**Background**

Antenna makers and university laboratories test satellite terminals that must hold their beam on a moving ship or lorry. Sea and road trials are slow and never repeat. These buyers need a six-axis electric motion platform that shakes a terminal indoors. We are a small machine builder and expect to sell 50 a year.

**Goals**

- Carry 100 kg, centred up to 300 mm above the mounting face.
- Rise at least 250 mm. From mid height, tilt and yaw 25° either way and shift 140 mm either way, each alone. Reach 15° of tilt, 10° of yaw and 60 mm of shift together.
- Move vertically at 220 mm/s. Accelerate the payload at 5 m/s², up and sideways, at speeds up to 150 mm/s.
- Keep the payload up when power fails or someone presses stop.
- Let the laboratory remove any one drive unit with hand tools.

**Constraints**

- Mounting face no higher than 800 mm when parked, so that two people can lift a terminal on.
- Payload and leads apart, the machine stays within a 1.2 m circle, also when moving.
- At most 150 kg with our 24 kg demonstration antenna fitted.
- Customers' fixtures need eight M8 threads on a 200 mm circle. The antenna's foot has eight M8 threads on a 170 mm circle, and its lead needs a 60 mm central passage.
- One 230 V, 16 A single-phase socket; 2 kW at most. Poses come from a host computer by RS-485.
- Dry indoor use on a concrete floor that may be drilled. Electrical equipment to EN 60204-1, with the stop button out of the platform's reach.
- Build cost up to €12,000.
- We have CNC lathes and mills, and buy in sheet work. There is no money for casting or moulding tools, and two fitters share one bench press and one hoist.

**Design reasoning**

**What the payload asks**

At 5 m/s² upward, 100 kg presses with 100 × (9.8 + 5) ≈ 1,500 N; sideways it pushes with 500 N. The sideways case governs the floor fixing. At mid height the payload's centre stands 0.85 + 0.3 = 1.15 m up, so this tips the machine with 500 × 1.15 = 575 N m. Machine and payload, about 205 kg, resist with 205 × 9.8 × 0.375 ≈ 753 N m. A 140 mm shift takes 137 N m of that away, and a payload that accelerates downward at 5 m/s² another 100 × 5 × 0.235 ≈ 118 N m, which leaves 498 N m. So the machine must be anchored. A 20 mm base would add 129 N m, but its extra 35 kg would break the mass limit. I use 10 mm steel and nine countersunk M10 anchors, three of them between the paired legs, where the pull enters.

**Six legs, not a stack of axes**

Three slides under three gimbals would be easy to control, but the bottom axis must carry all the others, and the stack grows tall. Six legs in parallel share the load and are all alike, which gives 300 equal cylinders a year.

Motor cranks could replace cylinders. A 250 mm rise needs arms of about 125 mm, and holding an estimated 950 N on one takes 119 N m, over 90 times a 400 W motor's rated torque. Six precision gearboxes would eat into the cost limit. A ball screw does the same reduction in the leg.

The lower joints stand on a 355 mm radius and the upper ones on 243 mm. The motor housings, with their cable clamps, reach up to 111 mm out from the lower joints, and this radius keeps them well inside the 1.2 m circle. Each leg measures 575 mm between joints when parked and has 290 mm of stroke. That lifts the face from 699 to about 1,000 mm. A 30° pitch at mid height uses the stroke from 34 to 265 mm.

**Motors folded back beside the barrels**

An in-line motor is 118 mm long with a 30 mm shaft, against the 32 mm belt cover that it would save. The leg grows by at least 116 mm and the parked face rises to about 820 mm, over the limit. So the motor stands beside the barrel and drives the screw by a 15 mm toothed belt.

**Force and speed in one leg**

The motor is a stock 400 W servo: 1.27 N m rated, 3.8 N m peak. The belt reduces 5 to 3 onto a 16 × 5 screw. At 90% efficiency, rated thrust is 1.27 × 5/3 × 2π × 0.9 / 0.005 = 2,390 N, and the peak is 7,160 N. I estimate the need at 5 m/s², rotor inertia included, as 1,400 N in heave and 3,400 N in the worst allowed pose. The screw is rated at 7.6 kN dynamic. At 250 mm/s the motor turns at 5,000 rpm of its 6,000; a 2 to 1 belt would use it all.

A ball screw runs backward under load, so every motor has a spring-applied brake. Its 1.5 N m holds 1.5 × 5/3 × 2π / 0.005 = 3,140 N, against the 950 N.

Two 7201 angular contact bearings in a 7075 rear cap take the thrust. The honed 40 mm bore of the barrel guides the piston, and two acetal keys in its grooves take the screw's torque. The rod is ground C45 tube, hard chromed, and the screw runs inside it.

**Joints that bend 50°**

The allowed poses bend an upper joint up to 50°, too far for common ball joints. I use universal joints with needle cups at both ends. With a keyed rod these give a leg only five freedoms, and the platform would lock. The topmost fork of each leg therefore ends in a shaft that turns in two 7203 bearings under the top plate. The upper forks have waisted ears, so they meet only at about 68°.

At peak thrust each pin journal carries 3,580 N. At its shoulder that is 3,580 × 6.2 / 98 ≈ 226 MPa. Beside the eye through which the second pin passes I estimate 335 MPa. Hence hardened 100Cr6 for the cross pin, and 42CrMo4 for forks and cores.

**Made without tools to pay off**

With no casting money, the housings are milled or turned from 6061 bar and anodised. The barrel is a bought extruded profile with screw ports and switch slots already in it, so the shop cuts no long slots; it saws, faces, taps, drills and hones. The top plate is 15 mm 6061 at about 11 kg; steel would put 33 kg on the legs. Base, tray, hood, chassis plate and bridge start as laser-cut plate or sheet. Tray and hood are folded from one blank each and welded.

**Electrics between the legs**

The space inside the legs holds a six-sided box. The wiring is fast to the tray, and the hood lifts off, tied to it only by a slack earth lead. Three two-axis drives cost less room and wiring than six single ones. Capped at 2 kW, the machine draws 2,000 / 230 / 0.6 = 14.5 A at a power factor of 0.6.

A safety relay lets the drives brake first, then cuts their torque, the contactor and the brakes' supply 40 ms later. Stop and start buttons stand on a 3 m lead. Each leg has a power and brake cable, an encoder cable and two switch leads. They leave through one M32 gland with a slit insert, pass a clip, and reach the cylinder in a slack loop.

**Assembly and service**

Tray and electrics go onto the base first, then the six dowelled seats. The universal joints are closed under the bench press. The top plate lies face down while it receives swivels and legs, then hangs from the hoist over the base, and each lower joint is screwed to its seat from below. The hood goes on last, between the front legs.

To remove a cylinder, free its cables, prop the top plate, undo four M5 screws in the belt cover, and unscrew the rod from its fork between two spanners. The lower joint's own screws lie under the anchored base, so that joint comes off together with its seat, whose M6 screws are reached from above.

**Check against the brief**

- Payload of 100 kg at 300 mm: to be tested; the worst estimated leg force is under half the peak.
- Rise: met, 300 mm against 250 mm, and still 272 mm with the longer legs and shorter stroke described below.
- Single motions: met as drawn, 30° and 160 mm from mid height against 25° and 140 mm; for the longer legs they must be worked out again.
- Combined motion: met as drawn, 20° of tilt, 15° of yaw and 80 mm of shift against 15°, 10° and 60 mm; open in the same way for the longer legs.
- Vertical speed: met by the gearing, at least 255 mm/s against 220 mm/s.
- 5 m/s² at 150 mm/s within 2 kW: to be tested; I expect it to hold to 175 mm/s in heave, and only 3 m/s² at full speed.
- Holding without power: to be tested; each brake is rated for 3,140 N against an estimated 950 N.
- Drive unit off with hand tools: to be tested on the first machine.
- Parked height: 699 mm as drawn, but missed, at about 821 mm, with the longer legs that the buffers call for.
- Floor circle: met, about 0.95 m of the 1.2 m with a leg leaning outward.
- Dry indoor use on a drilled floor: the vented box suits a dry room, and holes for nine anchors are drawn; the pull on each must be worked out to choose their type.
- Mass: the drawn parts add up to about 130 kg with the antenna; to be weighed.
- Payload holes and passage: met, with eight M8 threads on 200 mm, eight 9 mm holes on 170 mm for the antenna's screws, and a 60 mm passage.
- Socket: not shown. The 14.5 A rest on an assumed power factor, and with the mains 10% low they become 2,000 / 207 / 0.6 = 16.1 A. The power factor must be measured, and the cap lowered or a choke added to stay within 16 A.
- Host link: met, RS-485 through an M12 socket.
- Stop button out of reach: met, with 3 m of lead against the 0.48 m or so that the machine reaches from its middle.
- EN 60204-1: to be tested.
- €12,000: not costed. Stock motors, two-axis drives, bought profile and equal legs serve it, but parts and hours must be priced before release.

The weak spots are my own trades. Most mixes of six end positions lie past a dead point or a fork's swing, and no stop in a leg can prevent that. The controller must refuse them, and a second processor watches the pose. Both read the same encoders, so each leg's zero must be checked against its lower switch at commissioning. A runaway leg travels about 29 mm after a trip: 95 ms at 250 mm/s, plus 5 mm on the brake. A rubber buffer absorbs about 4 J of the 7.8 J in a leg at full speed, so drive or brake must take the rest. If the drive fails, the brake comes too late: it grips after 0.095 × 250 ≈ 24 mm, and the buffer begins 6 mm past the limit switch. So before release the way from switch to buffer must grow from 6 to 45 mm at each end, and the stop be tested: a runaway at the motor's full 6,000 rpm needs about 0.095 × 300 + 7 ≈ 36 mm. That costs each leg 3 × 39 = 117 mm: the barrel grows at both ends, and the parked rod must stand out 39 mm further, or its fork would strike the front cap before the nut reaches its buffer. The parked face would rise to about 821 mm, which misses the limit of 800 mm. A working stroke of 265 mm would bring it down to about 795 mm and still lift the face by 272 mm, but poses, leg forces and joint angles must first be worked out for these longer, steeper legs. The model doesn't have this change yet: it still shows the 6 mm and the shorter legs.

design.py (build123d, millimetres) builds the pieces and their assembly, and ends with product, the parts list, where each made piece names the folder of its shop programs. Its other words: bodies: what moves as one, the first standing still; joins: how the copies of a body hold; joints: a tree, each at 0 in the pose drawn; stops: copies that meet at the end of a range; loops: pins that close a linkage; couples: gears, screws, belts and cables; cables: drawn only; order: each copy with the way it comes from, and how far; show: about six seconds of the product at work; carries: the load of its use; yearly: how many are made in a year; spec: the ratings, loads, sizes and flows of such a product; drives: what moves each axis; tools: tool points with their payload; unit: two parts of one bought reducer or screw; tolerances: datums, sizes and fits that matter, by piece. Part 1 of 4:

FILE: design.py
"""Six-axis electric motion platform: six fold-back ball screw cylinders between twelve universal joints, with a satellite antenna as its payload."""

import math

from build123d import *


# ---- Layout. Angles run round z from the front (-y) toward +x.
LOWER_R, LOWER_HALF = 355, 9.5  # circle of the lower joints; half the angle within a pair
UPPER_R, UPPER_HALF = 243, 22  # the same for the upper joints
PAIRS = (60, 180, 300)  # middles of the lower pairs
LEG_PARKED = 575  # between joint centres, rod in
STROKE, OVERRUN = 290, 8  # the working stroke, and the way from each end of it to the buffer
LOWER_SWING, UPPER_SWING = 30, 60  # of each pivot, either way
MOTOR_TOE = 15  # the motors of a pair point outward, turned this far toward each other
LEAD_IN = 0.5  # chamfer on bores, spigots and shaft ends
CLEAR = {3: 3.4, 4: 4.5, 5: 5.5, 6: 6.6, 8: 9}  # clearance holes
COUNTERBORE = {5: (9.5, 5.5), 6: (11, 6.5)}  # diameter, depth
PITCH = {3: 0.5, 4: 0.7, 5: 0.8, 6: 1, 8: 1.25}

# ---- Base plate and lower seats
BASE_D, BASE_T, BASE_EDGE = 750, 10, 0.5
EAR_D, EAR_BLEND = 78, 20  # the plate bulges under each seat
ANCHOR_D, ANCHOR_SINK, ANCHOR_R, ANCHOR_HALF = 11, 22.4, 327, 16  # three pairs of holes for ISO 10642 M10 screws in floor anchors
SEAT_ANCHOR_R = 350  # one more between the seats of each pair, where the legs pull
ACCESS_W = 11  # slots under the screws of the lower joints
SEAT_D, SEAT_H = 74, 18
SEAT_PCD = 60  # four M6, also in the swivel housing
SEAT_DOWEL, SEAT_DOWEL_L, SEAT_DOWEL_DRILL, SEAT_SLOT_DEPTH = 5, 16, 4.8, 9
DOWEL_FLOAT, DOWEL_PLAY = 0.5, 0.03  # the second dowel of a pair stands in a slot: room toward the first and away from it, and play across
CLIP_R, CLIP_SIDE, CLIP_BORE, CLIP_TAB = 266, 14, 13, 17  # cable clips: radius, offset from the pair's middle, bore, screw from the bore

# ---- Top plate
TOP_D, TOP_T, TOP_EDGE = 600, 15, 1
TOP_CABLE_HOLE = 60
PAYLOAD_PCD, ANTENNA_PCD, PAYLOAD_HOLES = 200, 170, 8  # tapped M8 for any payload; through holes for the antenna's foot
TOP_PILOT_DEPTH, TOP_TAP_DEPTH, TOP_DRILL_DEPTH = 3, 11, 12.6

# ---- Universal joints
FORK_D, FORK_GAP = 48, 28  # outside; between the ears
FORK_THROAT, UPPER_THROAT, FORK_BACK = 24, 26, 34  # from the pin axis to the floor of the gap in the lower and the upper forks, and to the back face
EAR_R, EAR_BEVEL, EAR_LEAD_IN = 11, 3, 1
WAIST, WAIST_AT, WAIST_R = 17, 12, 16  # the upper forks' ears narrow behind the eye, so that the joint bends 68 degrees whichever way its pins point
FORK_FLATS = 41  # across the rod fork's base, for a spanner
FORK_SPIGOT, FORK_SPIGOT_L, SPIGOT_PLAY = 16, 3, 0.04
FORK_SCREWS = (13, 28)  # four M5
CORE, CORE_EDGE = 25.9, 1  # the cross core, a cube
PIN_D, LONG_PIN, CROSS_PIN = 10, 45, 46  # both pins run right through the core, the long pin through the eye of the cross pin
CROSS_D, CROSS_L, CROSS_TIGHT, CROSS_FILLET = 13.5, 26, 0.03, 1  # the cross pin's middle, s6 in H7; it passes the seat of a cup
CROSS_EYE, CROSS_SLOT = 10.2, (7, 2.5, 1.5)  # the drift's blade lies in the slot, and keeps the eye in line
CUP_D, CUP_L, CUP_WALL, CUP_LEAD_IN = 14, 10, 0.5, 1.4  # BK1010
CUP_SET = 0.2  # behind the ear's inner face, so that no thrust reaches the cup
PRESS, OVERSIZE = 0.02, 0.05  # cores and ears (N6) are reamed so much under pins and cups; the wrapped bush comes so much over its seat
THRUST_BORE, THRUST_D, THRUST_T, THRUST_SEAT = 14, 18, 1.5, (18.1, 0.5)  # each washer is bonded into a recess of the core
THRUST_PLACE = 0.025  # the ears' inner faces and the recesses' floors are held so close, either way; with the ground washers they set a pivot's end play
JOINT_SEAL = 1.3  # cord of the O-ring round each washer, which keeps the grease in its cup

# ---- Swivel over each upper joint
SWIVEL_D, SWIVEL_H, SWIVEL_GAP = 74, 42, 1
SWIVEL_BEARING = (17, 40, 12)  # 7203, sealed; two back to back
SWIVEL_LAND, SWIVEL_LAND_D = 8, 34  # between their outer rings
SWIVEL_SHOULDER, SWIVEL_THREAD_L, SWIVEL_NUT = 24, 10.5, (28, 8.7)  # M17 x 1, with a self-locking slotted nut
SWIVEL_PILOT, SWIVEL_PILOT_L = 46, 2.5  # centres the housing in the top plate
SWIVEL_SINK = 21.5  # counterbores so deep that the screws go in past the forks
SEAT_TIGHT, SHAFT_TIGHT = 0.02, 0.01  # M7 in the housing, k5 on the shaft
SWIVEL_STACK = 2 * SWIVEL_BEARING[2] + SWIVEL_LAND

# ---- Belt housing; heights along the leg count from the lower joint's centre
BELT_CENTRES = 61.75  # for a 245 mm belt
HOUSING_W, HOUSING_NOSE, HOUSING_CORNER = 64, 96.5, 5  # width; from the screw's axis to the motor's end
COVER_H, COVER_FLOOR, COVER_POCKET = 32, 8, (54, 39)
COVER_SCREWS, COVER_DOWEL, COVER_DOWEL_L, COVER_DOWEL_AT = 52, 4, 10, (-17, 27.5)
COVER_NOTCH = 6  # the two screws beside the belt stand in notches of the pocket
COVER_SINK = 4  # counterbores in the cover's floor, for the fork's screws
CLAMP_AT, CLAMP_T, CLAMP_TAP, CLAMP_DRILL = 16, 12, 9.5, 11  # M4 in the cover's nose, for the clamp of the motor's cables
PLATE_T, PLATE_HOLE = 12, 38
TENSION = 1.5  # the motor slides this far each way
NUT_SLOT, NUT_SLOT_L, NUT_SLOT_R, NUT_SLOT_DEPTH = 8.2, 12.6, 3, 7.5  # keeps an M5 nut from turning
S_PLATE = FORK_BACK + COVER_H
S_SEAT = S_PLATE + PLATE_T  # rear cap and motor stand here

# ---- Servo motor, 60 mm frame: pilot 50, four holes on 70, shaft 14 with a 5 mm key
MOTOR_W, MOTOR_L, MOTOR_FLANGE, MOTOR_CAP = 60, 118, 9, 26
MOTOR_PILOT, MOTOR_PILOT_L, MOTOR_PCD = 50, 3, 70
MOTOR_SHAFT, MOTOR_SHAFT_L, MOTOR_KEY = 14, 30, 5
MOTOR_SOCKETS = {"power": (-11, 76), "encoder": (12, 103)}  # across the outer face, and above the flange
MOTOR_FIELD = (22, 28, 0.6)  # sunk into the encoder cover
MOTOR_TORQUE, MOTOR_PEAK = 1.27, 3.8
LEG_SPEED = 250  # mm/s

# ---- HTD 5M belt, 5 to 3; only the motor's pulley has flanges, so the belt slides on
BELT_PITCH, BELT_TEETH, BELT_W, BELT_BACK, BELT_LAND = 5, 49, 15, 1.17, 0.575
BELT_TOOTH = ((0.58, 1.94), (1.07, 1.61), (1.44, 0.97), (1.8, 0))  # half a tooth: along, deep
MOTOR_TEETH, SCREW_TEETH, PULLEY_GROOVE = 18, 30, (3.25, 3.05, 2.16, 1.48)  # groove: mouth, bottom, depth, radius
PULLEY_FACE, PULLEY_FLANGE, PULLEY_FLANGE_T, PULLEY_HUB = 17, 33, 1.5, 26
MOTOR_HUB, SCREW_HUB = (9.5, 5.5), (7.5, 2.5)  # above the teeth: the hub's end, and its set screw
MOTOR_KEYWAY = 2.3
SCREW_KEY, SCREW_KEY_L, SCREW_KEY_AT, SCREW_KEYWAYS = 3, 20, -4.5, (1.8, 1.4)  # DIN 6885 A; its middle above the teeth; depth in shaft and hub

# ---- Barrel
BARREL_W, BARREL_CORNER, BARREL_BORE = 50, 5, 40
PORTS, PORT_D, PORT_TAP = 38, 4.2, 18  # four screw ports, tapped M5
SLOT_AT, SLOT_D, SLOT_MOUTH, SLOT_DEPTH = 11, 4.2, 3, 2.4  # two switch slots in each face
KEYWAY_W, KEYWAY_R = 8.2, 22.5
CAP_W, CAP_H, CAP_SPIGOT_L, CAP_PLAY = 52, 20, 6, 0.1
REAR_FLANGE_T = 4  # the rear cap's flange has the barrel's outline, and the same four screws clamp both
ROD_SHOWS = 19
ROD_FLATS, ROD_FLATS_L = 22, 9  # for a spanner; they run out at 45 degrees, and stay outside the wiper with the nut on its buffer
S_BARREL = S_SEAT + REAR_FLANGE_T
S_CAP = LEG_PARKED - FORK_BACK - ROD_SHOWS - CAP_H
BARREL_L = S_CAP - S_BARREL

# ---- Inside the barrel
SCREW_BEARING = (12, 32, 10)  # 7201, sealed; a pair
REAR_PILOT, REAR_PILOT_L, REAR_HOLE = 44, 3.5, 26
GLAND_D, GLAND_PITCH, GLAND_L, GLAND_SLOT = 34, 1, 8, (4, 2)
REAR_L = 2 * SCREW_BEARING[2] + GLAND_L
BUFFER_D, BUFFER_BORE, BUFFER_T = 39, 26, 5
SCREW_D, SCREW_LEAD, SCREW_L = 16, 5, 370
SCREW_END, SCREW_LOCK_L, SCREW_LOCK_NUT = 10, 9, (21, 7.3)  # pulley end; M12 x 1, with a self-locking slotted nut
TIP_D, TIP_L, TIP_PLAY = 10, 12, 0.4  # the guide turns in the tube's bore as it comes
NUT_D, NUT_L, NUT_PILOT, NUT_PILOT_L, NUT_THREAD, NUT_PITCH, NUT_THREAD_L = 36, 24, 28, 8, 26, 1.5, 10
PISTON_D, PISTON_L, PISTON_WEB, PISTON_HOLE = 39.5, 50, (20, 24), 19  # the rod's end is drawn up against the web
PISTON_FLATS, PISTON_FLATS_AT, PISTON_FLATS_L, NUT_PIN_HOLE = 36, 22, 10, (4, 3)  # for a spanner on the piston, and a pin spanner on the nut
BANDS, BAND_W, BAND_ROOT, BAND_PLAY = (8, 41), 6, 37, 0.1
MAGNET_AT, MAGNET_W, MAGNET_ROOT = 34, 5, 33
KEY_AT, KEY_W, KEY_L, KEY_H, KEY_FLOOR, KEY_PLAY = 24, 8, 16, 5.3, 17, 0.06
ROD_D, ROD_PLAY, ROD_BORE = 25, 0.06, 18
ROD_THREAD, ROD_THREAD_L, STUD_D, STUD_L, FINE = 24, 17.5, 20, 16, 1  # M24 x 1 into the piston; the fork's M20 x 1 stud
GREASE_AT, GREASE_D, GREASE_CONE = 18.5, 3, 5  # way through the piston to the nut's open nose, with a cone for the gun's nozzle
GREASE_PORT, BREATHER_PORT, BREATHER_AT, PORT_THREAD_L = 6, 5, 40, 4  # M6 and M5 in the barrel's outer face; the threads of plug and breather
BUSH_D, BUSH_L, CAP_LIP, CAP_LIP_D = 28, 15, 3, 25.6
WIPER_D, WIPER_H, WIPER_LIP = 33, 5, 1.5  # its lip lies flush with the cap
WIPER_SQUEEZE = (1, 0.2)  # on the diameters of lip and seat
SWITCH_D, SWITCH_L, SWITCH_PAST = 4, 26, 2  # the switches slide in their slots, and are set to trip so far outside the working stroke
SLOT_CLIP, SLOT_CLIPS = (1, 3.4, 12), ((1, 134), (-1, 134), (-1, 285), (-1, 435))  # they keep the switches' leads in the slots: side, height
HOLDER, HOLDER_LEAD = 19, 3  # self-adhesive cable holder: width; height of the lead over its seat
S_TEETH = S_SEAT - SCREW_LOCK_L - SCREW_HUB[0]  # upper edge of the pulleys' teeth
S_SCREW = S_SEAT + 2 * SCREW_BEARING[2]
S_NUT = S_SEAT + REAR_L + BUFFER_T + OVERRUN
S_PISTON = S_NUT + NUT_L
S_ROD = S_PISTON + PISTON_WEB[1]
ROD_L = LEG_PARKED - FORK_BACK - S_ROD
S_MAGNET = S_PISTON + MAGNET_AT + MAGNET_W / 2
S_SWITCHES = (S_MAGNET - SWITCH_PAST - SWITCH_L / 2, S_MAGNET + STROKE + SWITCH_PAST - SWITCH_L / 2)
S_GREASE = S_PISTON + STROKE / 2 + GREASE_AT  # port and way line up at half stroke
BARREL_PORTS = ((GREASE_PORT, S_GREASE - S_BARREL), (BREATHER_PORT, BREATHER_AT))

# ---- Control box: a six-sided tray that carries all the wiring, under a hood that lifts off; heights on its walls count from the base plate
SHEET_T, BEND_R, SEAM = 1.5, 1.5, 0.3
TRAY_AF, TRAY_H = 300, 133.5
HOOD_PLAY, SKIRT_Z = 2.5, 118  # the hood's skirt laps over the tray without touching it; the play takes two welded sizes and their coats
TABS, TAB_W, TAB_L, TAB_SCREW = {60: -38, 180: 0, 300: 38}, 24, 18, 10  # the hood's slopes seat on three tabs of the tray's rim: wall and place, width, length, screw
HOOD_SLOT = (7.5, 5.5)  # for each tab's screw, up the slope
HOOD_LIFT = 62  # lifted so far, it passes over the board and out between the front legs
HOOD_AF = TRAY_AF + 2 * (HOOD_PLAY + SHEET_T)
HOOD_EAVES, HOOD_TOP_AF, HOOD_SLOPE = 134, 180, 40
HOOD_H = HOOD_EAVES + (HOOD_AF - HOOD_TOP_AF) / 2 * math.tan(math.radians(HOOD_SLOPE))
HOOD_OPENING, HOOD_OPENING_R = 140, 20
LID_AF, LID_CORNER, LID_T, LID_PCD, LID_BEVEL = 176, 28, 4, 172, 2
LID_NOTCH, LID_NOTCH_R, LID_NOTCH_BLEND = 12, 36, 8  # in its front edge
LID_PANEL, LID_PANEL_R, LID_SUNK = 140, 20, 1  # the field inside its rim
INLET_AT, INLET_CUT, INLET_DEPTH = (-60, 84), (34, 60), 24  # with a two-pole breaker as its switch
INLET_MOUTH, INLET_HALF = (29, 21, 19), 15  # IEC C20; mouth and rocker lie so far from the middle
FRONT_AT, FRONT_SIZE, FRONT_SCREWS = (10, 96), (92, 28), 82
LAMP_AT, HOST_AT, STOP_AT, PANEL_HOLE = (36, 96), (-22, 68), (-30, 94), 16.2
EARTH_AT, HOOD_EARTH_AT = (0, 42), (30, -35)  # studs in the tray's rear wall and a slope of the hood
ENTRY_D, ENTRY_HOLE, ENTRY_BORE = 32, 32.2, 21  # M32 cable glands, whose bore passes the plugs
ENTRIES = ((32, 35), (-58, 35), (-30, 86), (-60, 88), (58, 88), (-58, 35))  # one a leg
FAN_AT, FAN_W, FAN_T, FAN_SCREWS = (0, 88), 60, 25, 50
VENT_W, VENT_L, VENT_PITCH = 4, 48, 9
VENTS = {60: (((-66, 89), 3), ((-14, 36), 4)), 300: (((44, 89), 7),)}  # by wall: the middle of each row of slots, and their number
CLINCH = {3: (4.2, 6.3, 1.5), 4: (5.4, 7.9, 2)}  # shank, body, height

# ---- Inside the box
CHASSIS_AF, CHASSIS_CORNER, CHASSIS_T, CHASSIS_NOTCH = 288, 10, 6, (28, 12, 4)  # notches pass the tray's tabs and earth stud: width, depth, corner
CHASSIS_SCREWS = ((-145, 0), (120, -58), (-78, -120), (78, -120))
CHASSIS_EARTHS = ((-64, -88), (72, 135), (-134, 22), (113, 58), (60, -78))  # from the inlet; to the tray, the hood, the drives and the 24 V supply
EARTH_TURNS, TERMINAL_T, TERMINAL_L, SERRATED_T = (-90, 180, 90, 90, -90), 0.8, 18.3, 0.5
DRIVE, DRIVE_PITCH, LUG_T, LUG_L = (70, 138, 120), 80, 2.5, 10  # each drive runs a pair of legs
DRIVES_X = -8  # the row stands to the left, and leaves the right corner of the tray to the safety relay
DRIVE_AXES = ((-1, 1), (1, -1), (1, 1), (0, 1), (0, -1), (-1, -1))  # each leg's drive in the row, and its side of that drive
DRIVE_LANES, DRIVE_PLUG, DRIVE_PLUG_Y, DRIVE_PLUG_Z = (28, 19, 13, 10), (20, 15), 56, 129  # power, encoder and two switches, on top
DRIVE_BUS_X, DRIVE_BUS_Z, DRIVE_BUS = 22, (100, 113), (16, 11, 10)  # mains and bus plugs, in and out, behind
DRIVE_WAYS, DRIVE_WAY, DRIVE_WAY_PITCH, DRIVE_WAY_Z = 8, (3.5, 48), 7, 68
# Switchgear: width, length and height; terminals in a row and their pitch; heights of the rows at each end.
CONTACTOR, CONTACTOR_AT = ((45, 58, 57), 5, 8.8, (44,)), (58, 104)  # three poles, mirror contact and coil
FILTER, FILTER_AT = ((54, 65, 40), 2, 16, (36,)), (-52, 108)  # 85 long over its lugs
RELAY, RELAY_X, RELAY_Z = ((22.5, 99, 114), 4, 5, (70, 92)), 126, 2.5  # sixteen terminals; it hangs on the rail
ROW_STEP, WIRE_ENTRY = 12, 8  # each row of terminals is so deep, and the wires go in so far under its screws
RAIL, RAIL_L, RAIL_X, RAIL_SLOT, RAIL_PITCH = (35, 27, 7.5, 1), 46, 131, (15, 5.2), 25  # EN 60715 TH 35-7.5: lips, hat, height, thickness
RAIL_HOOK, RAIL_PLAY, END_STOP = 0.8, 0.1, (6, 44, 35)
BRIDGE_W, BRIDGE_L, BRIDGE_H, BRIDGE_FEET = 104, 170, 150, (44, 14)
BRIDGE_DECK, BRIDGE_TONGUE = 42, 18  # the deck ends before the drives' plugs, and only a tongue runs on between them
BRIDGE_SCREWS = ((-40, -122), (40, -122), (DRIVES_X, 93))
SUPPLY, SUPPLY_AT, SUPPLY_HOLES = (97, 129, 30), (6, 71), (77, 105)
BOARD, BOARD_Y, BOARD_CORNER, BOARD_HOLES, STANDOFF = (90, 120, 1.6), -20, 3, (80, 110), 8
BOARD_PLUGS = {"supply": 22, "host": -22, "bus": 24, "safety": -20, "fan": 5, "lamp": -32}  # along the front, rear and right edge

# ---- Cables and the stop station
HARNESS = ((6.5, -3.1, -0.5, 2.5), (5.5, 3.2, -1.8, -3.5), (2.5, 2.9, 3.5, 4), (2.5, 0, 4, 4))  # power and brake, encoder, two switches: diameter, place in the bundle (sideways, up), height on the plug
SWITCH_LOOPS, SWITCH_LOOP_Z, SWITCH_BEND = ((306, 66), (301, 78)), 24, 20  # slack of the near and the far switch lead beside the seat: radius and offset from the pair's middle; height; bend radius
INSERT_SPREAD = 1.5  # in its gland the bundle is spread so much, which leaves 2 mm of rubber round each cable
CORD, CORD_EXIT, MAINS_WIRE, STOP_LEAD = 8.5, (31, 11), 3.4, 7  # the cord leaves its socket so far below and before the mouth; 2.5 mm2 in the box
STATION, STATION_BUTTONS, STATION_ENTRY, STATION_GLAND = (68, 106, 53), 21, 13.5, 26

# ---- The antenna that the platform carries
ANTENNA_AZIMUTH, ANTENNA_ELEVATION, ANTENNA_AXIS = 230, 54, 206
FOOT_D, FOOT_H = 224, 54
DISH_D, DISH_DEPTH, DISH_T, DISH_RIM = 756, 122, 4, 12
DISH_VERTEX, DISH_OFFSET, DISH_HUB = 286, 26, 100  # from the elevation axis, along and across the beam; radius of the flat middle
FEED_H, STRUT_R, STRUT_TURN = 214, 205, 25


def around(r, angle, z=0):
    return Vector(r * math.sin(math.radians(angle)), -r * math.cos(math.radians(angle)), z)


def grid(w, h, x=0, y=0):
    return [(x + i * w / 2, y + j * h / 2) for i, j in ((-1, -1), (1, -1), (1, 1), (-1, 1))]


def ring(pcd, count, start=0):
    return [(pcd / 2 * math.cos(a), pcd / 2 * math.sin(a)) for a in (math.radians(start + k * 360 / count) for k in range(count))]


UP = Vector(0, 0, 1)
LEGS = range(6)
LEG_PAIR = (300, 60, 60, 180, 180, 300)
LEG_SIDE = (1, -1, 1, -1, 1, -1)
LOWER_Z = BASE_T + SEAT_H + FORK_BACK
LEG_SPAN = (around(LOWER_R, 60 - LOWER_HALF) - around(UPPER_R, UPPER_HALF)).length
UPPER_Z = LOWER_Z + math.sqrt(LEG_PARKED**2 - LEG_SPAN**2)
TOP_Z = UPPER_Z + FORK_BACK + SWIVEL_GAP + SWIVEL_H  # underside of the top plate
CHASSIS_Z = BASE_T + SHEET_T + CHASSIS_T
BOARD_Z = CHASSIS_Z + BRIDGE_H - SHEET_T + STANDOFF
LOWER = [around(LOWER_R, LEG_PAIR[i] + LEG_SIDE[i] * LOWER_HALF, LOWER_Z) for i in LEGS]
UPPER = [around(UPPER_R, LEG_PAIR[i] + LEG_SIDE[i] * (60 - UPPER_HALF), UPPER_Z) for i in LEGS]
ALONG = [(UPPER[i] - LOWER[i]).normalized() for i in LEGS]
LOWER_PIN = [UP.cross(around(1, LEG_PAIR[i] - LEG_SIDE[i] * MOTOR_TOE)) for i in LEGS]  # the pivot that is fast to the base
LEG = [Plane(LOWER[i], x_dir=LOWER_PIN[i].cross(ALONG[i]), z_dir=ALONG[i]) for i in LEGS]  # x points to the motor
UPPER_PIN = [LEG[i].y_dir.cross(UP).normalized() for i in LEGS]  # the pivot that is fast to the swivel
SEAT = [Plane((LOWER[i].X, LOWER[i].Y, BASE_T), x_dir=LOWER_PIN[i], z_dir=UP) for i in LEGS]
SWIVEL = [Plane((UPPER[i].X, UPPER[i].Y, TOP_Z - SWIVEL_H), x_dir=(UPPER[i].X, UPPER[i].Y, 0), z_dir=UP) for i in LEGS]
WALL = {a: Plane(around(TRAY_AF / 2, a, BASE_T), x_dir=around(1, a + 90), z_dir=around(1, a)) for a in range(0, 360, 60)}  # z points out of the box
PAIR = {a: Plane((0, 0, 0), x_dir=around(1, a), z_dir=UP) for a in PAIRS}  # x points from the box to the pair


def flat(plane, points):
    return [tuple(plane.from_local_coords(p))[:2] for p in points]


SEAT_SCREWS = ring(SEAT_PCD, 4, 45)
SEAT_DOWELS = ring(SEAT_PCD, 2, 90)
COVER_DOWELS = [(COVER_DOWEL_AT[0], side * COVER_DOWEL_AT[1]) for side in (-1, 1)]
MOTOR_SCREWS = [(BELT_CENTRES + x, y) for x, y in ring(MOTOR_PCD, 4, 45)]
ANCHORS = [tuple(p)[:2] for a in PAIRS for p in (around(SEAT_ANCHOR_R, a), *(around(ANCHOR_R, a - 60 + side * ANCHOR_HALF) for side in (-1, 1)))]
BASE_M6 = [p for i in LEGS for p in flat(SEAT[i], SEAT_SCREWS)]
BASE_DOWELS = [p for i in LEGS for p in flat(SEAT[i], SEAT_DOWELS)]
CLIP_SCREWS = [flat(PAIR[LEG_PAIR[i]], [(CLIP_R, LEG_SIDE[i] * (CLIP_SIDE + CLIP_TAB))])[0] for i in LEGS]
BASE_M5 = [*CLIP_SCREWS, *CHASSIS_SCREWS]
TOP_M6 = [p for i in LEGS for p in flat(SWIVEL[i], SEAT_SCREWS)]
PAYLOAD_SCREWS = ring(PAYLOAD_PCD, PAYLOAD_HOLES, 180 / PAYLOAD_HOLES)
ANTENNA_SCREWS = ring(ANTENNA_PCD, PAYLOAD_HOLES)
DRIVES_AT = [(DRIVES_X + slot * DRIVE_PITCH, 0) for slot in (-1, 0, 1)]
BOARD_SCREWS = grid(*BOARD_HOLES, 0, BOARD_Y)
UNIT_SCREWS = [*((x, y + side * (DRIVE[1] + LUG_L) / 2) for x, y in DRIVES_AT for side in (-1, 1)),
               *((x + side * (unit[0][1] + LUG_L) / 2, y) for unit, (x, y) in ((CONTACTOR, CONTACTOR_AT), (FILTER, FILTER_AT)) for side in (-1, 1))]
RAIL_SCREWS = [(RAIL_X + side * RAIL_PITCH / 2, 0) for side in (-1, 1)]
CHASSIS_M4 = [*UNIT_SCREWS, *RAIL_SCREWS, *BRIDGE_SCREWS, *CHASSIS_EARTHS]


# ================================================================ shared sketches
ON = (Align.CENTER, Align.CENTER, Align.MIN)
UNDER = (Align.CENTER, Align.CENTER, Align.MAX)


def half_section(outline):
    """The section of a round piece from (diameter, z) corners."""
    with BuildSketch(Plane.XZ) as section:
        Polygon(*[(d / 2, z) for d, z in outline], align=None)
    return section.sketch


def lifted(points, z):
    return [(x, y, z) for x, y in points]


def mouth(d, z, way):
    """The cone of a lead-in at a bore that opens at z, upward (1) or downward (-1)."""
    return half_section([(0, z), (d + 2 * LEAD_IN, z), (d, z - way * LEAD_IN), (0, z - way * LEAD_IN)])


def dowel_slot(at, d, z):
    """Its flanks fit the dowel and clock the piece; it runs along y, toward the other dowel."""
    with BuildSketch(Plane.XY.offset(z)) as slot:
        with Locations(at):
            SlotCenterToCenter(2 * DOWEL_FLOAT, d + DOWEL_PLAY, rotation=90)
    return slot.sketch


def relief(d, pitch):
    """Diameter of the run-out groove behind a male thread."""
    return round(d - 1.5 * pitch, 1)


# ================================================================ base and top
def base_outline():
    with BuildSketch() as outline:
        Circle(BASE_D / 2)
        with Locations(*[(p.X, p.Y) for p in LOWER]):
            Circle(EAR_D / 2)
        fillet([v for v in outline.vertices() if abs(math.hypot(v.X, v.Y) - BASE_D / 2) < 0.01 and min(math.hypot(v.X - p.X, v.Y - p.Y) for p in LOWER) < EAR_D / 2 + 0.01], EAR_BLEND)
        with Locations(*[Pos(0, 0, -BASE_T) * SEAT[i].location * Pos(0, side * FORK_SCREWS[1] / 2) for i in LEGS for side in (-1, 1)]):
            SlotCenterToCenter(FORK_SCREWS[0], ACCESS_W, mode=Mode.SUBTRACT)
    return outline.sketch


def make_base_plate():
    with BuildPart() as plate:
        extrude(base_outline(), amount=BASE_T)
        chamfer(plate.faces().sort_by(Axis.Z)[-1].outer_wire().edges(), BASE_EDGE)
        for d, points in ((6, BASE_M6), (5, BASE_M5), (SEAT_DOWEL, BASE_DOWELS)):
            with Locations(*lifted(points, BASE_T)):
                Hole(d / 2, BASE_T)
        with Locations(*lifted(ANCHORS, BASE_T)):
            CounterSinkHole(ANCHOR_D / 2, ANCHOR_SINK / 2, BASE_T, 90)
    return plate.part


def make_top_plate():
    """z = 0 is the underside."""
    with BuildPart() as plate:
        Cylinder(TOP_D / 2, TOP_T, align=ON)
        Hole(TOP_CABLE_HOLE / 2)
        chamfer(plate.edges().filter_by(GeomType.CIRCLE), TOP_EDGE)
        with Locations(*lifted(PAYLOAD_SCREWS, TOP_T)):
            Hole(8 / 2, TOP_T)
        with Locations(*lifted(ANTENNA_SCREWS, TOP_T)):
            Hole(CLEAR[8] / 2, TOP_T)
        with Locations(*[(p.X, p.Y) for p in UPPER]):  # pilots of the swivels
            Cylinder(SWIVEL_PILOT / 2, TOP_PILOT_DEPTH, align=ON, mode=Mode.SUBTRACT)
        with Locations(*TOP_M6):  # blind, so that the top face stays plain
            Cylinder(6 / 2, TOP_TAP_DEPTH, align=ON, mode=Mode.SUBTRACT)
            Cylinder((6 - PITCH[6]) / 2, TOP_DRILL_DEPTH, align=ON, mode=Mode.SUBTRACT)
    return plate.part


def make_lower_seat():
    with BuildPart() as seat:
        Cylinder(SEAT_D / 2, SEAT_H, align=ON)
        chamfer(seat.edges().filter_by(GeomType.CIRCLE), LEAD_IN)
        with Locations((0, 0, SEAT_H)):
            Hole(FORK_SPIGOT / 2, SEAT_H)
        revolve(mouth(FORK_SPIGOT, SEAT_H, 1), Axis.Z, mode=Mode.SUBTRACT)
        with Locations(*lifted(SEAT_SCREWS, SEAT_H)):
            CounterBoreHole(CLEAR[6] / 2, COUNTERBORE[6][0] / 2, COUNTERBORE[6][1], SEAT_H)
        for at, d in zip(lifted(SEAT_DOWELS, SEAT_H), (SEAT_DOWEL, SEAT_DOWEL_DRILL)):
            with Locations(at):
                Hole(d / 2, SEAT_H)
        extrude(dowel_slot(SEAT_DOWELS[1], SEAT_DOWEL, 0), amount=SEAT_SLOT_DEPTH, mode=Mode.SUBTRACT)
        with Locations(*lifted(grid(*FORK_SCREWS), SEAT_H)):
            Hole(CLEAR[5] / 2, SEAT_H)
    return seat.part


# ================================================================ universal joints
def spigot_stub():
    """Outlines of the forks' tails: (diameter, distance behind the back face), from the tip."""
    d = FORK_SPIGOT - SPIGOT_PLAY
    return [(d - 2 * LEAD_IN, FORK_SPIGOT_L), (d, FORK_SPIGOT_L - LEAD_IN), (d, 0)]


def stud_stub():
    neck = relief(STUD_D, FINE)
    return [(STUD_D - 2 * FINE, STUD_L), (STUD_D, STUD_L - FINE), (STUD_D, 2 * FINE), (neck, 2 * FINE), (neck, 0)]


def shaft_stub():
    d, neck = SWIVEL_BEARING[0], relief(SWIVEL_BEARING[0], FINE)
    seat, end, tip = d + SHAFT_TIGHT, SWIVEL_GAP + SWIVEL_STACK - LEAD_IN, SWIVEL_GAP + SWIVEL_STACK + SWIVEL_THREAD_L
    return [(d - 2 * FINE, tip), (d, tip - FINE), (d, end + 2 * FINE), (neck, end + 2 * FINE), (neck, end), (seat, end), (seat, SWIVEL_GAP),
            (SWIVEL_SHOULDER, SWIVEL_GAP), (SWIVEL_SHOULDER, 0)]


def fork_outline(stub):
    return [*[(d, -FORK_BACK - z) for d, z in stub], (FORK_D - 2 * LEAD_IN, -FORK_BACK), (FORK_D, LEAD_IN - FORK_BACK), (FORK_D, EAR_R - EAR_BEVEL), (FORK_D - 2 * EAR_BEVEL, EAR_R)]


def fork(stub, throat, screws=(), waisted=False, flats=0):
    """The pins' axis is x through the origin; the ears point to +z."""
    outline, seat = fork_outline(stub), CUP_D - PRESS
    with BuildPart() as piece:
        revolve(half_section([(0, outline[0][1]), *outline, (0, EAR_R)]), Axis.Z)
        with BuildSketch(Plane.YZ):  # all beside the ears and their round tips
            with Locations((0, -throat)):
                Rectangle(2 * FORK_D, 2 * FORK_D, align=(Align.CENTER, Align.MIN))
                Rectangle(2 * EAR_R, throat, align=(Align.CENTER, Align.MIN), mode=Mode.SUBTRACT)
            Circle(EAR_R, mode=Mode.SUBTRACT)
        extrude(amount=FORK_D, both=True, mode=Mode.SUBTRACT)
        if waisted:  # the ears of the other fork swing in here
            with BuildSketch(Plane.YZ):
                with Locations((0, -WAIST_AT)):
                    with GridLocations(WAIST + 2 * WAIST_R, 0, 2, 1):
                        Circle(WAIST_R)
                Rectangle(2 * FORK_D, 2 * throat, mode=Mode.INTERSECT)
            extrude(amount=FORK_D, both=True, mode=Mode.SUBTRACT)
        if flats:
            with GridLocations(0, flats + FORK_D, 1, 2):
                Box(FORK_D, FORK_D, FORK_BACK, align=UNDER, mode=Mode.SUBTRACT)
        gap = [(FORK_GAP / 2, -throat), (FORK_GAP / 2, EAR_R - EAR_LEAD_IN), (FORK_GAP / 2 + 2 * EAR_LEAD_IN, EAR_R + EAR_LEAD_IN)]
        with BuildSketch(Plane.XZ):  # the gap, with a lead-in for the washers and their seals
            Polygon(*gap, *[(-x, z) for x, z in gap[::-1]], align=None)
        extrude(amount=FORK_D, both=True, mode=Mode.SUBTRACT)
        Cylinder(seat / 2, 2 * FORK_D, rotation=(0, 90, 0), mode=Mode.SUBTRACT)
        for side in (-1, 1):  # lead-ins of the needle cups
            with Locations(Location((side * FORK_D / 2, 0, 0), (0, side * 90, 0))):
                Cone(seat / 2, seat / 2 + CUP_LEAD_IN, CUP_LEAD_IN, align=UNDER, mode=Mode.SUBTRACT)
        if screws:  # tapped M5, so that a closed joint can be bolted on from behind
            with Locations(*lifted(screws, -throat)):
                Hole(5 / 2, FORK_BACK - throat)
    return piece.part


def make_flange_fork():
    return fork(spigot_stub(), FORK_THROAT, grid(*FORK_SCREWS))


def make_rod_fork():
    """It is tightened onto the rod's end, at whatever angle the threads give."""
    return fork(stud_stub(), UPPER_THROAT, waisted=True, flats=FORK_FLATS)


def make_swivel_fork():
    return fork(shaft_stub(), UPPER_THROAT, waisted=True)


def make_cross_core():
    """The cross pin lies along x, the long pin along y."""
    with BuildPart() as core:
        Box(CORE, CORE, CORE)
        chamfer(core.edges().filter_by(Axis.X), CORE_EDGE)
        for axis, bore in ((Vector(1, 0, 0), CROSS_D), (Vector(0, 1, 0), PIN_D - PRESS)):
            for way in (axis, -axis):
                with Locations(Plane(way * (CORE / 2), z_dir=way)):
                    Cylinder(THRUST_SEAT[0] / 2, THRUST_SEAT[1], align=UNDER, mode=Mode.SUBTRACT)
                    with Locations((0, 0, -THRUST_SEAT[1])):
                        Cone(bore / 2, bore / 2 + LEAD_IN, LEAD_IN, align=UNDER, mode=Mode.SUBTRACT)
            with Locations(Plane((0, 0, 0), z_dir=axis)):
                Hole(bore / 2)
    return core.part


def make_cross_pin():
    """Two journals in one piece. The long pin passes through its eye, along x, and so locks it in the core"""
    with BuildPart() as pin:
        Cylinder(PIN_D / 2, CROSS_PIN)
        Cylinder((CROSS_D + CROSS_TIGHT) / 2, CROSS_L)
        rims = pin.edges().filter_by(GeomType.CIRCLE)
        roots = [edge for edge in rims if edge.radius < CROSS_D / 2 and abs(edge.arc_center.Z) < CROSS_PIN / 2 - LEAD_IN]
        chamfer([edge for edge in rims if edge not in roots], LEAD_IN)
        fillet(roots, CROSS_FILLET)
        with Locations(Rot(0, 90, 0)):
            Hole(CROSS_EYE / 2)
        with BuildSketch(Plane.XY.offset(CROSS_PIN / 2)):
            SlotOverall(*CROSS_SLOT[:2])
        extrude(amount=-CROSS_SLOT[2], mode=Mode.SUBTRACT)
    return pin.part


def make_thrust_washer():
    """Ground on both faces"""
    with BuildPart() as washer:
        Cylinder(THRUST_D / 2, THRUST_T, align=ON)
        Hole(THRUST_BORE / 2)
    return washer.part


def make_swivel_housing():
    """A bearing goes in from each end, against the land between them."""
    seat, width, pilot, top = SWIVEL_BEARING[1] - SEAT_TIGHT, SWIVEL_BEARING[2], SWIVEL_PILOT - SPIGOT_PLAY, SWIVEL_H + SWIVEL_PILOT_L
    with BuildPart() as housing:
        Cylinder(SWIVEL_D / 2, SWIVEL_H, align=ON)
        chamfer(housing.edges().filter_by(GeomType.CIRCLE), LEAD_IN)
        Cylinder(pilot / 2, top, align=ON)
        chamfer(housing.edges().group_by(Axis.Z)[-1], LEAD_IN)
        with Locations((0, 0, top)):
            CounterBoreHole(SWIVEL_LAND_D / 2, seat / 2, top - width - SWIVEL_LAND, top)
        Cylinder(seat / 2, width, align=ON, mode=Mode.SUBTRACT)
        for z, way in ((0, -1), (top, 1)):
            revolve(mouth(seat, z, way), Axis.Z, mode=Mode.SUBTRACT)
        with Locations(*[Location((x, y, 0), (180, 0, 0)) for x, y in SEAT_SCREWS]):
            CounterBoreHole(CLEAR[6] / 2, COUNTERBORE[6][0] / 2, SWIVEL_SINK, SWIVEL_H)
    return housing.part


# ================================================================ belt housing
def housing_outline():
    length = HOUSING_W / 2 + HOUSING_NOSE
    with BuildSketch() as outline:
        with Locations((length / 2 - HOUSING_W / 2, 0)):
            RectangleRounded(length, HOUSING_W, HOUSING_CORNER)
    return outline.sketch


def tapered_slot(length, r0, r1):
    """Round two circles, at the origin and along x."""
    lean = math.asin((r0 - r1) / length)
    flank = lambda x, r, side: (x + r * math.sin(lean), side * r * math.cos(lean))
    with BuildSketch() as slot:
        with BuildLine():
            ThreePointArc(flank(0, r0, 1), (-r0, 0), flank(0, r0, -1))
            ThreePointArc(flank(length, r1, -1), (length + r1, 0), flank(length, r1, 1))
            for side in (-1, 1):
                Line(flank(0, r0, side), flank(length, r1, side))
        make_face()
    return slot.sketch


def make_belt_cover():
    """Carries the leg's lower fork; z = 0 is its outer face. To change the belt, prop the top plate, undo the four corner screws and lift the cylinder off."""
    with BuildPart() as cover:
        extrude(housing_outline(), amount=COVER_H)
        chamfer(cover.edges().group_by(Axis.Z)[0], LEAD_IN)
        with BuildSketch(Plane.XY.offset(COVER_FLOOR)):
            add(tapered_slot(BELT_CENTRES + TENSION, COVER_POCKET[0] / 2, COVER_POCKET[1] / 2))
            with Locations((COVER_SCREWS / 2, 0)):
                SlotCenterToCenter(COVER_SCREWS, COVER_NOTCH, rotation=90)
        extrude(amount=COVER_H, mode=Mode.SUBTRACT)
        with Locations(Rot(180, 0, 0)):
            Hole(FORK_SPIGOT / 2, FORK_SPIGOT_L + LEAD_IN)
            with Locations(*grid(COVER_SCREWS, COVER_SCREWS)):
                CounterBoreHole(CLEAR[5] / 2, COUNTERBORE[5][0] / 2, COUNTERBORE[5][1], COVER_H)
        revolve(mouth(FORK_SPIGOT, 0, -1), Axis.Z, mode=Mode.SUBTRACT)
        with Locations(*lifted(grid(*FORK_SCREWS), COVER_FLOOR)):
            CounterBoreHole(CLEAR[5] / 2, COUNTERBORE[5][0] / 2, COVER_SINK, COVER_FLOOR)
        with Locations((*COVER_DOWELS[0], COVER_H)):
            Hole(COVER_DOWEL / 2, COVER_DOWEL_L / 2 + 2)
        extrude(dowel_slot(COVER_DOWELS[1], COVER_DOWEL, COVER_H), amount=-COVER_DOWEL_L / 2 - 2, mode=Mode.SUBTRACT)
        with Locations(Location((HOUSING_NOSE, 0, CLAMP_AT), (0, 90, 0))):
            Hole(4 / 2, CLAMP_TAP)
            Hole((4 - PITCH[4]) / 2, CLAMP_DRILL)
    return cover.part


def make_motor_plate():
    """Rear cap and motor stand on its upper face."""
    with BuildPart() as plate:
        extrude(housing_outline(), amount=PLATE_T)
        chamfer(plate.edges().group_by(Axis.Z)[-1], LEAD_IN)
        with Locations((0, 0, PLATE_T)):
            CounterBoreHole(PLATE_HOLE / 2, REAR_PILOT / 2, REAR_PILOT_L + LEAD_IN, PLATE_T)
            with Locations(*grid(COVER_SCREWS, COVER_SCREWS)):
                Hole(5 / 2, PLATE_T)
        revolve(mouth(REAR_PILOT, PLATE_T, 1), Axis.Z, mode=Mode.SUBTRACT)
        with BuildSketch():  # slots in which the motor slides to tension the belt
            with Locations((BELT_CENTRES, 0)):
                SlotCenterToCenter(2 * TENSION, MOTOR_PILOT + 0.2)
            with Locations(*MOTOR_SCREWS):
                SlotCenterToCenter(2 * TENSION, CLEAR[5])
        extrude(amount=PLATE_T, mode=Mode.SUBTRACT)
        with BuildSketch():
            with Locations(*MOTOR_SCREWS):
                RectangleRounded(NUT_SLOT_L, NUT_SLOT, NUT_SLOT_R)
        extrude(amount=NUT_SLOT_DEPTH, mode=Mode.SUBTRACT)
        with Locations(Rot(180, 0, 0)):
            with Locations(*grid(PORTS, PORTS)):
                CounterBoreHole(CLEAR[5] / 2, COUNTERBORE[5][0] / 2, COUNTERBORE[5][1], PLATE_T)
            with Locations(*COVER_DOWELS):
                Hole(COVER_DOWEL / 2, COVER_DOWEL_L / 2 + 2)
    return plate.part


# ================================================================ cylinder
def barrel_section(bore=BARREL_BORE):
    with BuildSketch() as section:
        RectangleRounded(BARREL_W, BARREL_W, BARREL_CORNER)
        Circle(bore / 2, mode=Mode.SUBTRACT)
        RectangleRounded(KEYWAY_W, 2 * KEYWAY_R, LEAD_IN, mode=Mode.SUBTRACT)
        with Locations(*grid(PORTS, PORTS)):
            Circle(PORT_D / 2, mode=Mode.SUBTRACT)
        with PolarLocations(BARREL_W / 2 - SLOT_DEPTH, 4):
            with Locations((0, -SLOT_AT), (0, SLOT_AT)):
                Circle(SLOT_D / 2, mode=Mode.SUBTRACT)
                Rectangle(2 * SLOT_DEPTH, SLOT_MOUTH, align=(Align.MIN, Align.CENTER), mode=Mode.SUBTRACT)
    return section.sketch


def make_barrel():
    with BuildPart() as barrel:
        extrude(barrel_section(), amount=BARREL_L)
        with Locations(*lifted(grid(PORTS, PORTS), 0), *lifted(grid(PORTS, PORTS), BARREL_L - PORT_TAP)):
            Cylinder(5 / 2, PORT_TAP, align=ON, mode=Mode.SUBTRACT)
        for d, z in BARREL_PORTS:
            with Locations(Location((BARREL_W / 2, 0, z), (0, 90, 0))):
                Hole(d / 2, BARREL_W / 2)
    return barrel.part


def make_rear_cap():
    """Holds the screw's bearings; z = 0 seats on the motor plate, and the barrel stands on its flange"""
    d, seat, pilot = BARREL_BORE - CAP_PLAY, 2 * SCREW_BEARING[2] - LEAD_IN, REAR_PILOT - SPIGOT_PLAY
    with BuildPart() as cap:
        with BuildSketch():
            RectangleRounded(BARREL_W, BARREL_W, BARREL_CORNER)
            with Locations(*grid(PORTS, PORTS)):
                Circle(CLEAR[5] / 2, mode=Mode.SUBTRACT)
        extrude(amount=REAR_FLANGE_T)
        revolve(half_section([(0, -REAR_PILOT_L), (pilot - 2 * LEAD_IN, -REAR_PILOT_L), (pilot, LEAD_IN - REAR_PILOT_L), (pilot, 0), (d, 0), (d, REAR_L - LEAD_IN), (d - 2 * LEAD_IN, REAR_L), (0, REAR_L)]), Axis.Z)
        Hole(REAR_HOLE / 2)
        with Locations((0, 0, REAR_L)):
            CounterBoreHole(SCREW_BEARING[1] / 2, GLAND_D / 2, REAR_L - seat, REAR_L)
        with Locations((0, 0, seat)):  # run-out of the gland's thread
            Cylinder(GLAND_D / 2 + 0.2, 2 * GLAND_PITCH, align=ON, mode=Mode.SUBTRACT)
    return cap.part


def make_bearing_gland():
    """M34 x 1 ring that clamps the outer rings"""
    with BuildPart() as gland:
        Cylinder(GLAND_D / 2, GLAND_L, align=ON)
        chamfer(gland.edges().filter_by(GeomType.CIRCLE), GLAND_PITCH)
        Hole(REAR_HOLE / 2)
        with Locations((0, 0, GLAND_L)):  # for the face spanner
            Box(2 * GLAND_D, *GLAND_SLOT, align=UNDER, mode=Mode.SUBTRACT)
    return gland.part


def make_buffer():
    """Of 90 Shore A; ends the overrun at each cap"""
    with BuildPart() as buffer:
        Cylinder(BUFFER_D / 2, BUFFER_T, align=ON)
        Hole(BUFFER_BORE / 2)
    return buffer.part


PISTON_GROOVES = [*((at, BAND_W, BAND_ROOT) for at in BANDS), (MAGNET_AT, MAGNET_W, MAGNET_ROOT)]
ROD_SOCKET = PISTON_WEB[1] + ROD_THREAD_L - LEAD_IN  # where the piston's thread ends and its pilot for the rod begins


def make_piston():
    """The ball nut screws into its lower end, the rod into its upper end"""
    with BuildPart() as piston:
        Cylinder(PISTON_D / 2, PISTON_L, align=ON)
        chamfer(piston.edges().filter_by(GeomType.CIRCLE), LEAD_IN)
        for at, width, root in PISTON_GROOVES:
            revolve(half_section([(root, at), (BARREL_BORE, at), (BARREL_BORE, at + width), (root, at + width)]), Axis.Z, mode=Mode.SUBTRACT)
        Hole(PISTON_HOLE / 2)
        low, high = PISTON_WEB
        for d, start, end in ((NUT_PILOT, 0, NUT_PILOT_L + LEAD_IN), (NUT_THREAD, 0, low), (NUT_THREAD + 0.4, low - 2 * NUT_PITCH, low),
                              (ROD_THREAD + 0.4, high, high + 2 * FINE), (ROD_THREAD, high, PISTON_L), (ROD_D, ROD_SOCKET, PISTON_L)):
            with Locations((0, 0, start)):
                Cylinder(d / 2, end - start, align=ON, mode=Mode.SUBTRACT)
        revolve(mouth(NUT_PILOT, 0, -1), Axis.Z, mode=Mode.SUBTRACT)
        revolve(mouth(ROD_D, PISTON_L, 1), Axis.Z, mode=Mode.SUBTRACT)
        for side in (-1, 1):  # pockets of the keys
            with BuildSketch(Plane((0, side * KEY_FLOOR, KEY_AT), x_dir=UP, z_dir=(0, side, 0))):
                SlotOverall(KEY_L, KEY_W)
            extrude(amount=KEY_H, mode=Mode.SUBTRACT)
        with Locations((0, 0, PISTON_FLATS_AT)):  # flats, so that the keys take no fitting torque
            with GridLocations(PISTON_FLATS + PISTON_D, 0, 2, 1):
                Box(PISTON_D, PISTON_D, PISTON_FLATS_L, align=ON, mode=Mode.SUBTRACT)
        with Locations(Location((0, 0, NUT_PILOT_L / 2), (0, 90, 0))):  # M4 set screw on the nut's pilot
            Cylinder(4 / 2, PISTON_D, align=ON, mode=Mode.SUBTRACT)
        with Locations(Location((PISTON_D / 2, 0, GREASE_AT), (0, 90, 0))):
            CounterSinkHole(GREASE_D / 2, GREASE_CONE / 2, PISTON_D / 2, 90)
    return piston.part


def make_piston_key():
    """Runs in the barrel's keyway and takes the screw's torque"""
    with BuildPart() as key:
        with BuildSketch():
            SlotOverall(KEY_L - KEY_PLAY, KEY_W - KEY_PLAY)
        extrude(amount=KEY_H)
        chamfer(key.edges().group_by(Axis.Z)[-1], LEAD_IN)
    return key.part


def make_tip_guide():
    """Steadies the screw's tip in the rod"""
    with BuildPart() as guide:
        Cylinder((ROD_BORE - TIP_PLAY) / 2, TIP_L, align=ON)
        chamfer(guide.edges().filter_by(GeomType.CIRCLE), 2 * LEAD_IN)
        Hole(TIP_D / 2)
    return guide.part

def make_rod():
    d, neck = ROD_D - ROD_PLAY, relief(ROD_THREAD, FINE)
    with BuildPart() as rod:
        revolve(half_section([(0, 0), (ROD_THREAD - 2 * FINE, 0), (ROD_THREAD, FINE), (ROD_THREAD, ROD_THREAD_L - 2 * FINE), (neck, ROD_THREAD_L - 2 * FINE), (neck, ROD_THREAD_L),
                              (d - 2 * LEAD_IN, ROD_THREAD_L), (d, ROD_THREAD_L + LEAD_IN), (d, ROD_L - 1.5), (d - 2 * LEAD_IN, ROD_L), (0, ROD_L)]), Axis.Z)
        Hole(ROD_BORE / 2)
        revolve(mouth(ROD_BORE, 0, -1), Axis.Z, mode=Mode.SUBTRACT)
        with Locations((0, 0, ROD_L)):  # thread for the fork
            Hole(STUD_D / 2, STUD_L + 2 * FINE)
        with Locations((0, 0, ROD_L - STUD_L - 2 * FINE)):
            Cylinder(STUD_D / 2 + 0.2, 2 * FINE, align=UNDER, mode=Mode.SUBTRACT)
        heel, deep = ROD_L - ROD_FLATS_L, (ROD_D - ROD_FLATS) / 2
        with BuildSketch(Plane.YZ):  # flats
            Polygon((ROD_FLATS / 2, heel), (ROD_D / 2, heel - deep), (ROD_D / 2, ROD_L), (ROD_FLATS / 2, ROD_L), align=None)
            mirror(about=Plane.YZ)
        extrude(amount=ROD_D, both=True, mode=Mode.SUBTRACT)
    return rod.part


def cap_outline():
    with BuildSketch() as outline:
        RectangleRounded(CAP_W, CAP_W, BARREL_CORNER)
    return outline.sketch


WIPER_SEAT = WIPER_H + WIPER_LIP
BUSH_TOP = CAP_H - WIPER_SEAT - CAP_LIP


def make_front_cap():
    """z = 0 seats on the barrel."""
    with BuildPart() as cap:
        extrude(cap_outline(), amount=CAP_H)
        Cylinder((BARREL_BORE - CAP_PLAY) / 2, CAP_SPIGOT_L, align=UNDER)
        Hole(CAP_LIP_D / 2)
        with Locations((0, 0, BUSH_TOP)):  # seats of bush and wiper
            Cylinder(BUSH_D / 2, BUSH_TOP + CAP_SPIGOT_L, align=UNDER, mode=Mode.SUBTRACT)
        with Locations((0, 0, CAP_H)):
            Hole(WIPER_D / 2, WIPER_SEAT)
        chamfer(cap.edges().group_by(Axis.Z)[0] + cap.edges().group_by(Axis.Z)[-1], LEAD_IN)
        with Locations(*lifted(grid(PORTS, PORTS), CAP_H)):
            CounterBoreHole(CLEAR[5] / 2, COUNTERBORE[5][0] / 2, COUNTERBORE[5][1], CAP_H)
    return cap.part


# ================================================================ control box
def hexagon(af, corner):
    with BuildSketch() as outline:
        RegularPolygon(af / 2, 6, major_radius=False)
        fillet(outline.vertices(), corner)
    return outline.sketch


OUTER_R = BEND_R + SHEET_T
TOP_EDGE_AT = HOOD_TOP_AF / 2 - OUTER_R * math.tan(math.radians(HOOD_SLOPE / 2))  # where the flat top ends
WALL_H = HOOD_EAVES - OUTER_R * math.tan(math.radians(45 - HOOD_SLOPE / 2))  # where the flat wall ends
ROOF_L = (HOOD_AF / 2 - OUTER_R - TOP_EDGE_AT) / math.cos(math.radians(HOOD_SLOPE))
ROOF_HALF = (TOP_EDGE_AT * math.tan(math.pi / 6) - SEAM, (HOOD_AF / 2 - OUTER_R + BEND_R * math.sin(math.radians(HOOD_SLOPE))) * math.tan(math.pi / 6))  # half widths, top and eaves


FLOOR_EDGE_AT = TRAY_AF / 2 - OUTER_R  # where the tray's flat floor ends
TRAY_HALF = tuple(r * math.tan(math.pi / 6) - SEAM for r in (FLOOR_EDGE_AT, TRAY_AF / 2 - SHEET_T))  # half widths, floor and wall
TAB_UP = (HOOD_PLAY + SHEET_T - SHEET_T * math.sin(math.radians(HOOD_SLOPE))) / math.cos(math.radians(HOOD_SLOPE))  # how far up the hood's slope a tab begins to bear
TAB_Z = WALL_H - SHEET_T * math.cos(math.radians(HOOD_SLOPE)) + TAB_UP * math.sin(math.radians(HOOD_SLOPE))  # where it leaves the tray's wall
HOOD_SCREW = TAB_UP + TAB_SCREW - ROOF_L  # on the slope
CUT_WALLS = (0, *PAIRS, 240)


def wall_cuts(angle):
    """Openings in one wall of the tray: x along it, y up from the base plate."""
    with BuildSketch() as cuts:
        holes = [(ENTRY_HOLE, ENTRIES[i]) for i in LEGS if LEG_PAIR[i] == angle]
        if angle == 0:
            with Locations(INLET_AT):
                RectangleRounded(*INLET_CUT, 1)
            holes += [(PANEL_HOLE, LAMP_AT), (PANEL_HOLE, HOST_AT), *((CLINCH[3][0], (FRONT_AT[0] + side * FRONT_SCREWS / 2, FRONT_AT[1])) for side in (-1, 1))]
        if angle == 180:  # the fan blows out here, behind the drives
            holes += [(4, EARTH_AT), *((CLEAR[4], p) for p in grid(FAN_SCREWS, FAN_SCREWS, *FAN_AT))]
            for k in range(-3, 4):
                with Locations((FAN_AT[0] + k * 2 * VENT_W, FAN_AT[1])):
                    SlotOverall(round(2 * math.sqrt((FAN_W / 2 - 2) ** 2 - (k * 2 * VENT_W) ** 2)), VENT_W + 1, rotation=90)
        if angle == 240:
            holes += [(PANEL_HOLE, STOP_AT)]
        for at, count in VENTS.get(angle, ()):  # air comes in before the drives, beside the 24 V supply
            with Locations(at):
                with GridLocations(VENT_PITCH, 0, count, 1):
                    SlotOverall(VENT_L, VENT_W, rotation=90)
        for d, at in holes:
            with Locations(at):
                Circle(d / 2)
    return cuts.sketch


def tab_outline():
    """From the end of its bend, along y."""
    with BuildSketch() as tab:
        Rectangle(TAB_W, TAB_L, align=(Align.CENTER, Align.MIN))
        fillet(tab.vertices().group_by(Axis.Y)[-1], OUTER_R)
        with Locations((0, TAB_SCREW)):
            Circle(CLINCH[4][0] / 2, mode=Mode.SUBTRACT)
    return tab.sketch


def leaves(r, half):
    """Corners of the flat middle from which six leaves are folded."""
    return [tuple(around(r, a) + around(side * half, a + 90))[:2] for a in WALL for side in (-1, 1)]


def roof(angle):
    """The inside of one slope of the hood: y runs up to the top, and z outward."""
    normal = around(math.sin(math.radians(HOOD_SLOPE)), angle, math.cos(math.radians(HOOD_SLOPE)))
    return Plane(around(TOP_EDGE_AT, angle, HOOD_H - OUTER_R) + normal * BEND_R, x_dir=around(1, angle + 90), z_dir=normal)


def bend_section(centre, start, angle):
    """The section of a bend, in a plane across it."""
    at = lambda r, a: (centre[0] + r * math.cos(math.radians(a)), centre[1] + r * math.sin(math.radians(a)))
    with BuildSketch() as section:
        with BuildLine():
            for r in (BEND_R, OUTER_R):
                ThreePointArc(at(r, start), at(r, start + angle / 2), at(r, start + angle))
            for a in (start, start + angle):
                Line(at(BEND_R, a), at(OUTER_R, a))
        make_face()
    return section.sketch


def make_tray():
    """One blank: the floor and six walls with three tabs, TIG welded at the corners and dressed. z = 0 lies on the base plate. The beads aren't drawn"""
    with BuildPart() as tray:
        with BuildSketch():
            Polygon(*leaves(FLOOR_EDGE_AT, TRAY_HALF[0]), align=None)
            with Locations(*CHASSIS_SCREWS):
                Circle(CLEAR[6] / 2, mode=Mode.SUBTRACT)
        extrude(amount=SHEET_T)
        for a in WALL:
            out, along = around(1, a), around(1, a + 90)
            extrude(Plane((0, 0, 0), x_dir=out, z_dir=-along) * bend_section((FLOOR_EDGE_AT, OUTER_R), -90, 90), amount=TRAY_HALF[0], both=True)
            with BuildSketch(Plane(out * (TRAY_AF / 2), x_dir=along, z_dir=out)):
                with Locations((0, OUTER_R)):
                    Rectangle(2 * TRAY_HALF[1], TRAY_H - OUTER_R, align=(Align.CENTER, Align.MIN))
                if a in TABS:
                    with Locations((TABS[a], TAB_Z)):
                        Rectangle(TAB_W, TAB_L, align=(Align.CENTER, Align.MAX))
                if a in CUT_WALLS:
                    add(wall_cuts(a), mode=Mode.SUBTRACT)
            extrude(amount=-SHEET_T)
        for a, at in TABS.items():  # bent to the hood's slope, each with a clinch nut
            out, along = around(1, a), around(1, a + 90)
            extrude(Plane(along * at, x_dir=out, z_dir=-along) * bend_section((FLOOR_EDGE_AT, TAB_Z), 0, 90 - HOOD_SLOPE), amount=TAB_W / 2, both=True)
            with BuildSketch(roof(a)):
                with Locations((at, HOOD_SCREW - TAB_SCREW)):
                    add(tab_outline())
            extrude(amount=-SHEET_T)
    return tray.part


def make_hood():
    """One blank: the top, and six leaves that are folded twice, TIG welded along their seams and dressed. z = 0 is the base plate. The beads aren't drawn"""
    with BuildPart() as hood:
        with BuildSketch(Plane.XY.offset(HOOD_H)):
            Polygon(*leaves(TOP_EDGE_AT, ROOF_HALF[0]), align=None)
            add(hexagon(HOOD_OPENING, HOOD_OPENING_R), mode=Mode.SUBTRACT)
            with Locations(*ring(LID_PCD, 6)):
                Circle(CLINCH[4][0] / 2, mode=Mode.SUBTRACT)
        extrude(amount=-SHEET_T)
        for a in WALL:
            out, along = around(1, a), around(1, a + 90)
            across = Plane((0, 0, 0), x_dir=out, z_dir=-along)
            extrude(across * bend_section((TOP_EDGE_AT, HOOD_H - OUTER_R), 90, -HOOD_SLOPE), amount=ROOF_HALF[0], both=True)
            with BuildSketch(roof(a)):
                Polygon((-ROOF_HALF[1], -ROOF_L), (ROOF_HALF[1], -ROOF_L), (ROOF_HALF[0], 0), (-ROOF_HALF[0], 0), align=None)
                if a == 240:
                    with Locations(HOOD_EARTH_AT):
                        Circle(4 / 2, mode=Mode.SUBTRACT)
                if a in TABS:
                    with Locations((TABS[a], HOOD_SCREW)):
                        SlotOverall(*HOOD_SLOT, rotation=90, mode=Mode.SUBTRACT)
            extrude(amount=SHEET_T)
            extrude(across * bend_section((HOOD_AF / 2 - OUTER_R, WALL_H), 0, 90 - HOOD_SLOPE), amount=ROOF_HALF[1], both=True)
            with BuildSketch(Plane(out * (HOOD_AF / 2), x_dir=along, z_dir=out)):
                with Locations((0, SKIRT_Z)):
                    Rectangle(2 * ROOF_HALF[1], WALL_H - SKIRT_Z, align=(Align.CENTER, Align.MIN))
            extrude(amount=-SHEET_T)
    return hood.part


def lid_outline():
    with BuildSketch() as outline:
        add(hexagon(LID_AF, LID_CORNER))
        with Locations((0, LID_NOTCH - LID_NOTCH_R - LID_AF / 2)):
            Circle(LID_NOTCH_R, mode=Mode.SUBTRACT)
        fillet(outline.vertices().group_by(Axis.Y)[0].sort_by(Axis.X)[1:3], LID_NOTCH_BLEND)
    return outline.sketch


def make_lid():
    """The controller board's lights show through it, and its programming pins lie under it."""
    with BuildPart() as lid:
        extrude(lid_outline(), amount=LID_T)
        chamfer(lid.edges().group_by(Axis.Z)[-1], LID_BEVEL)
        extrude(Pos(0, 0, LID_T) * hexagon(LID_PANEL, LID_PANEL_R), amount=-LID_SUNK, mode=Mode.SUBTRACT)
        with Locations(*ring(LID_PCD, 6)):
            Hole(CLEAR[5] / 2)
    return lid.part
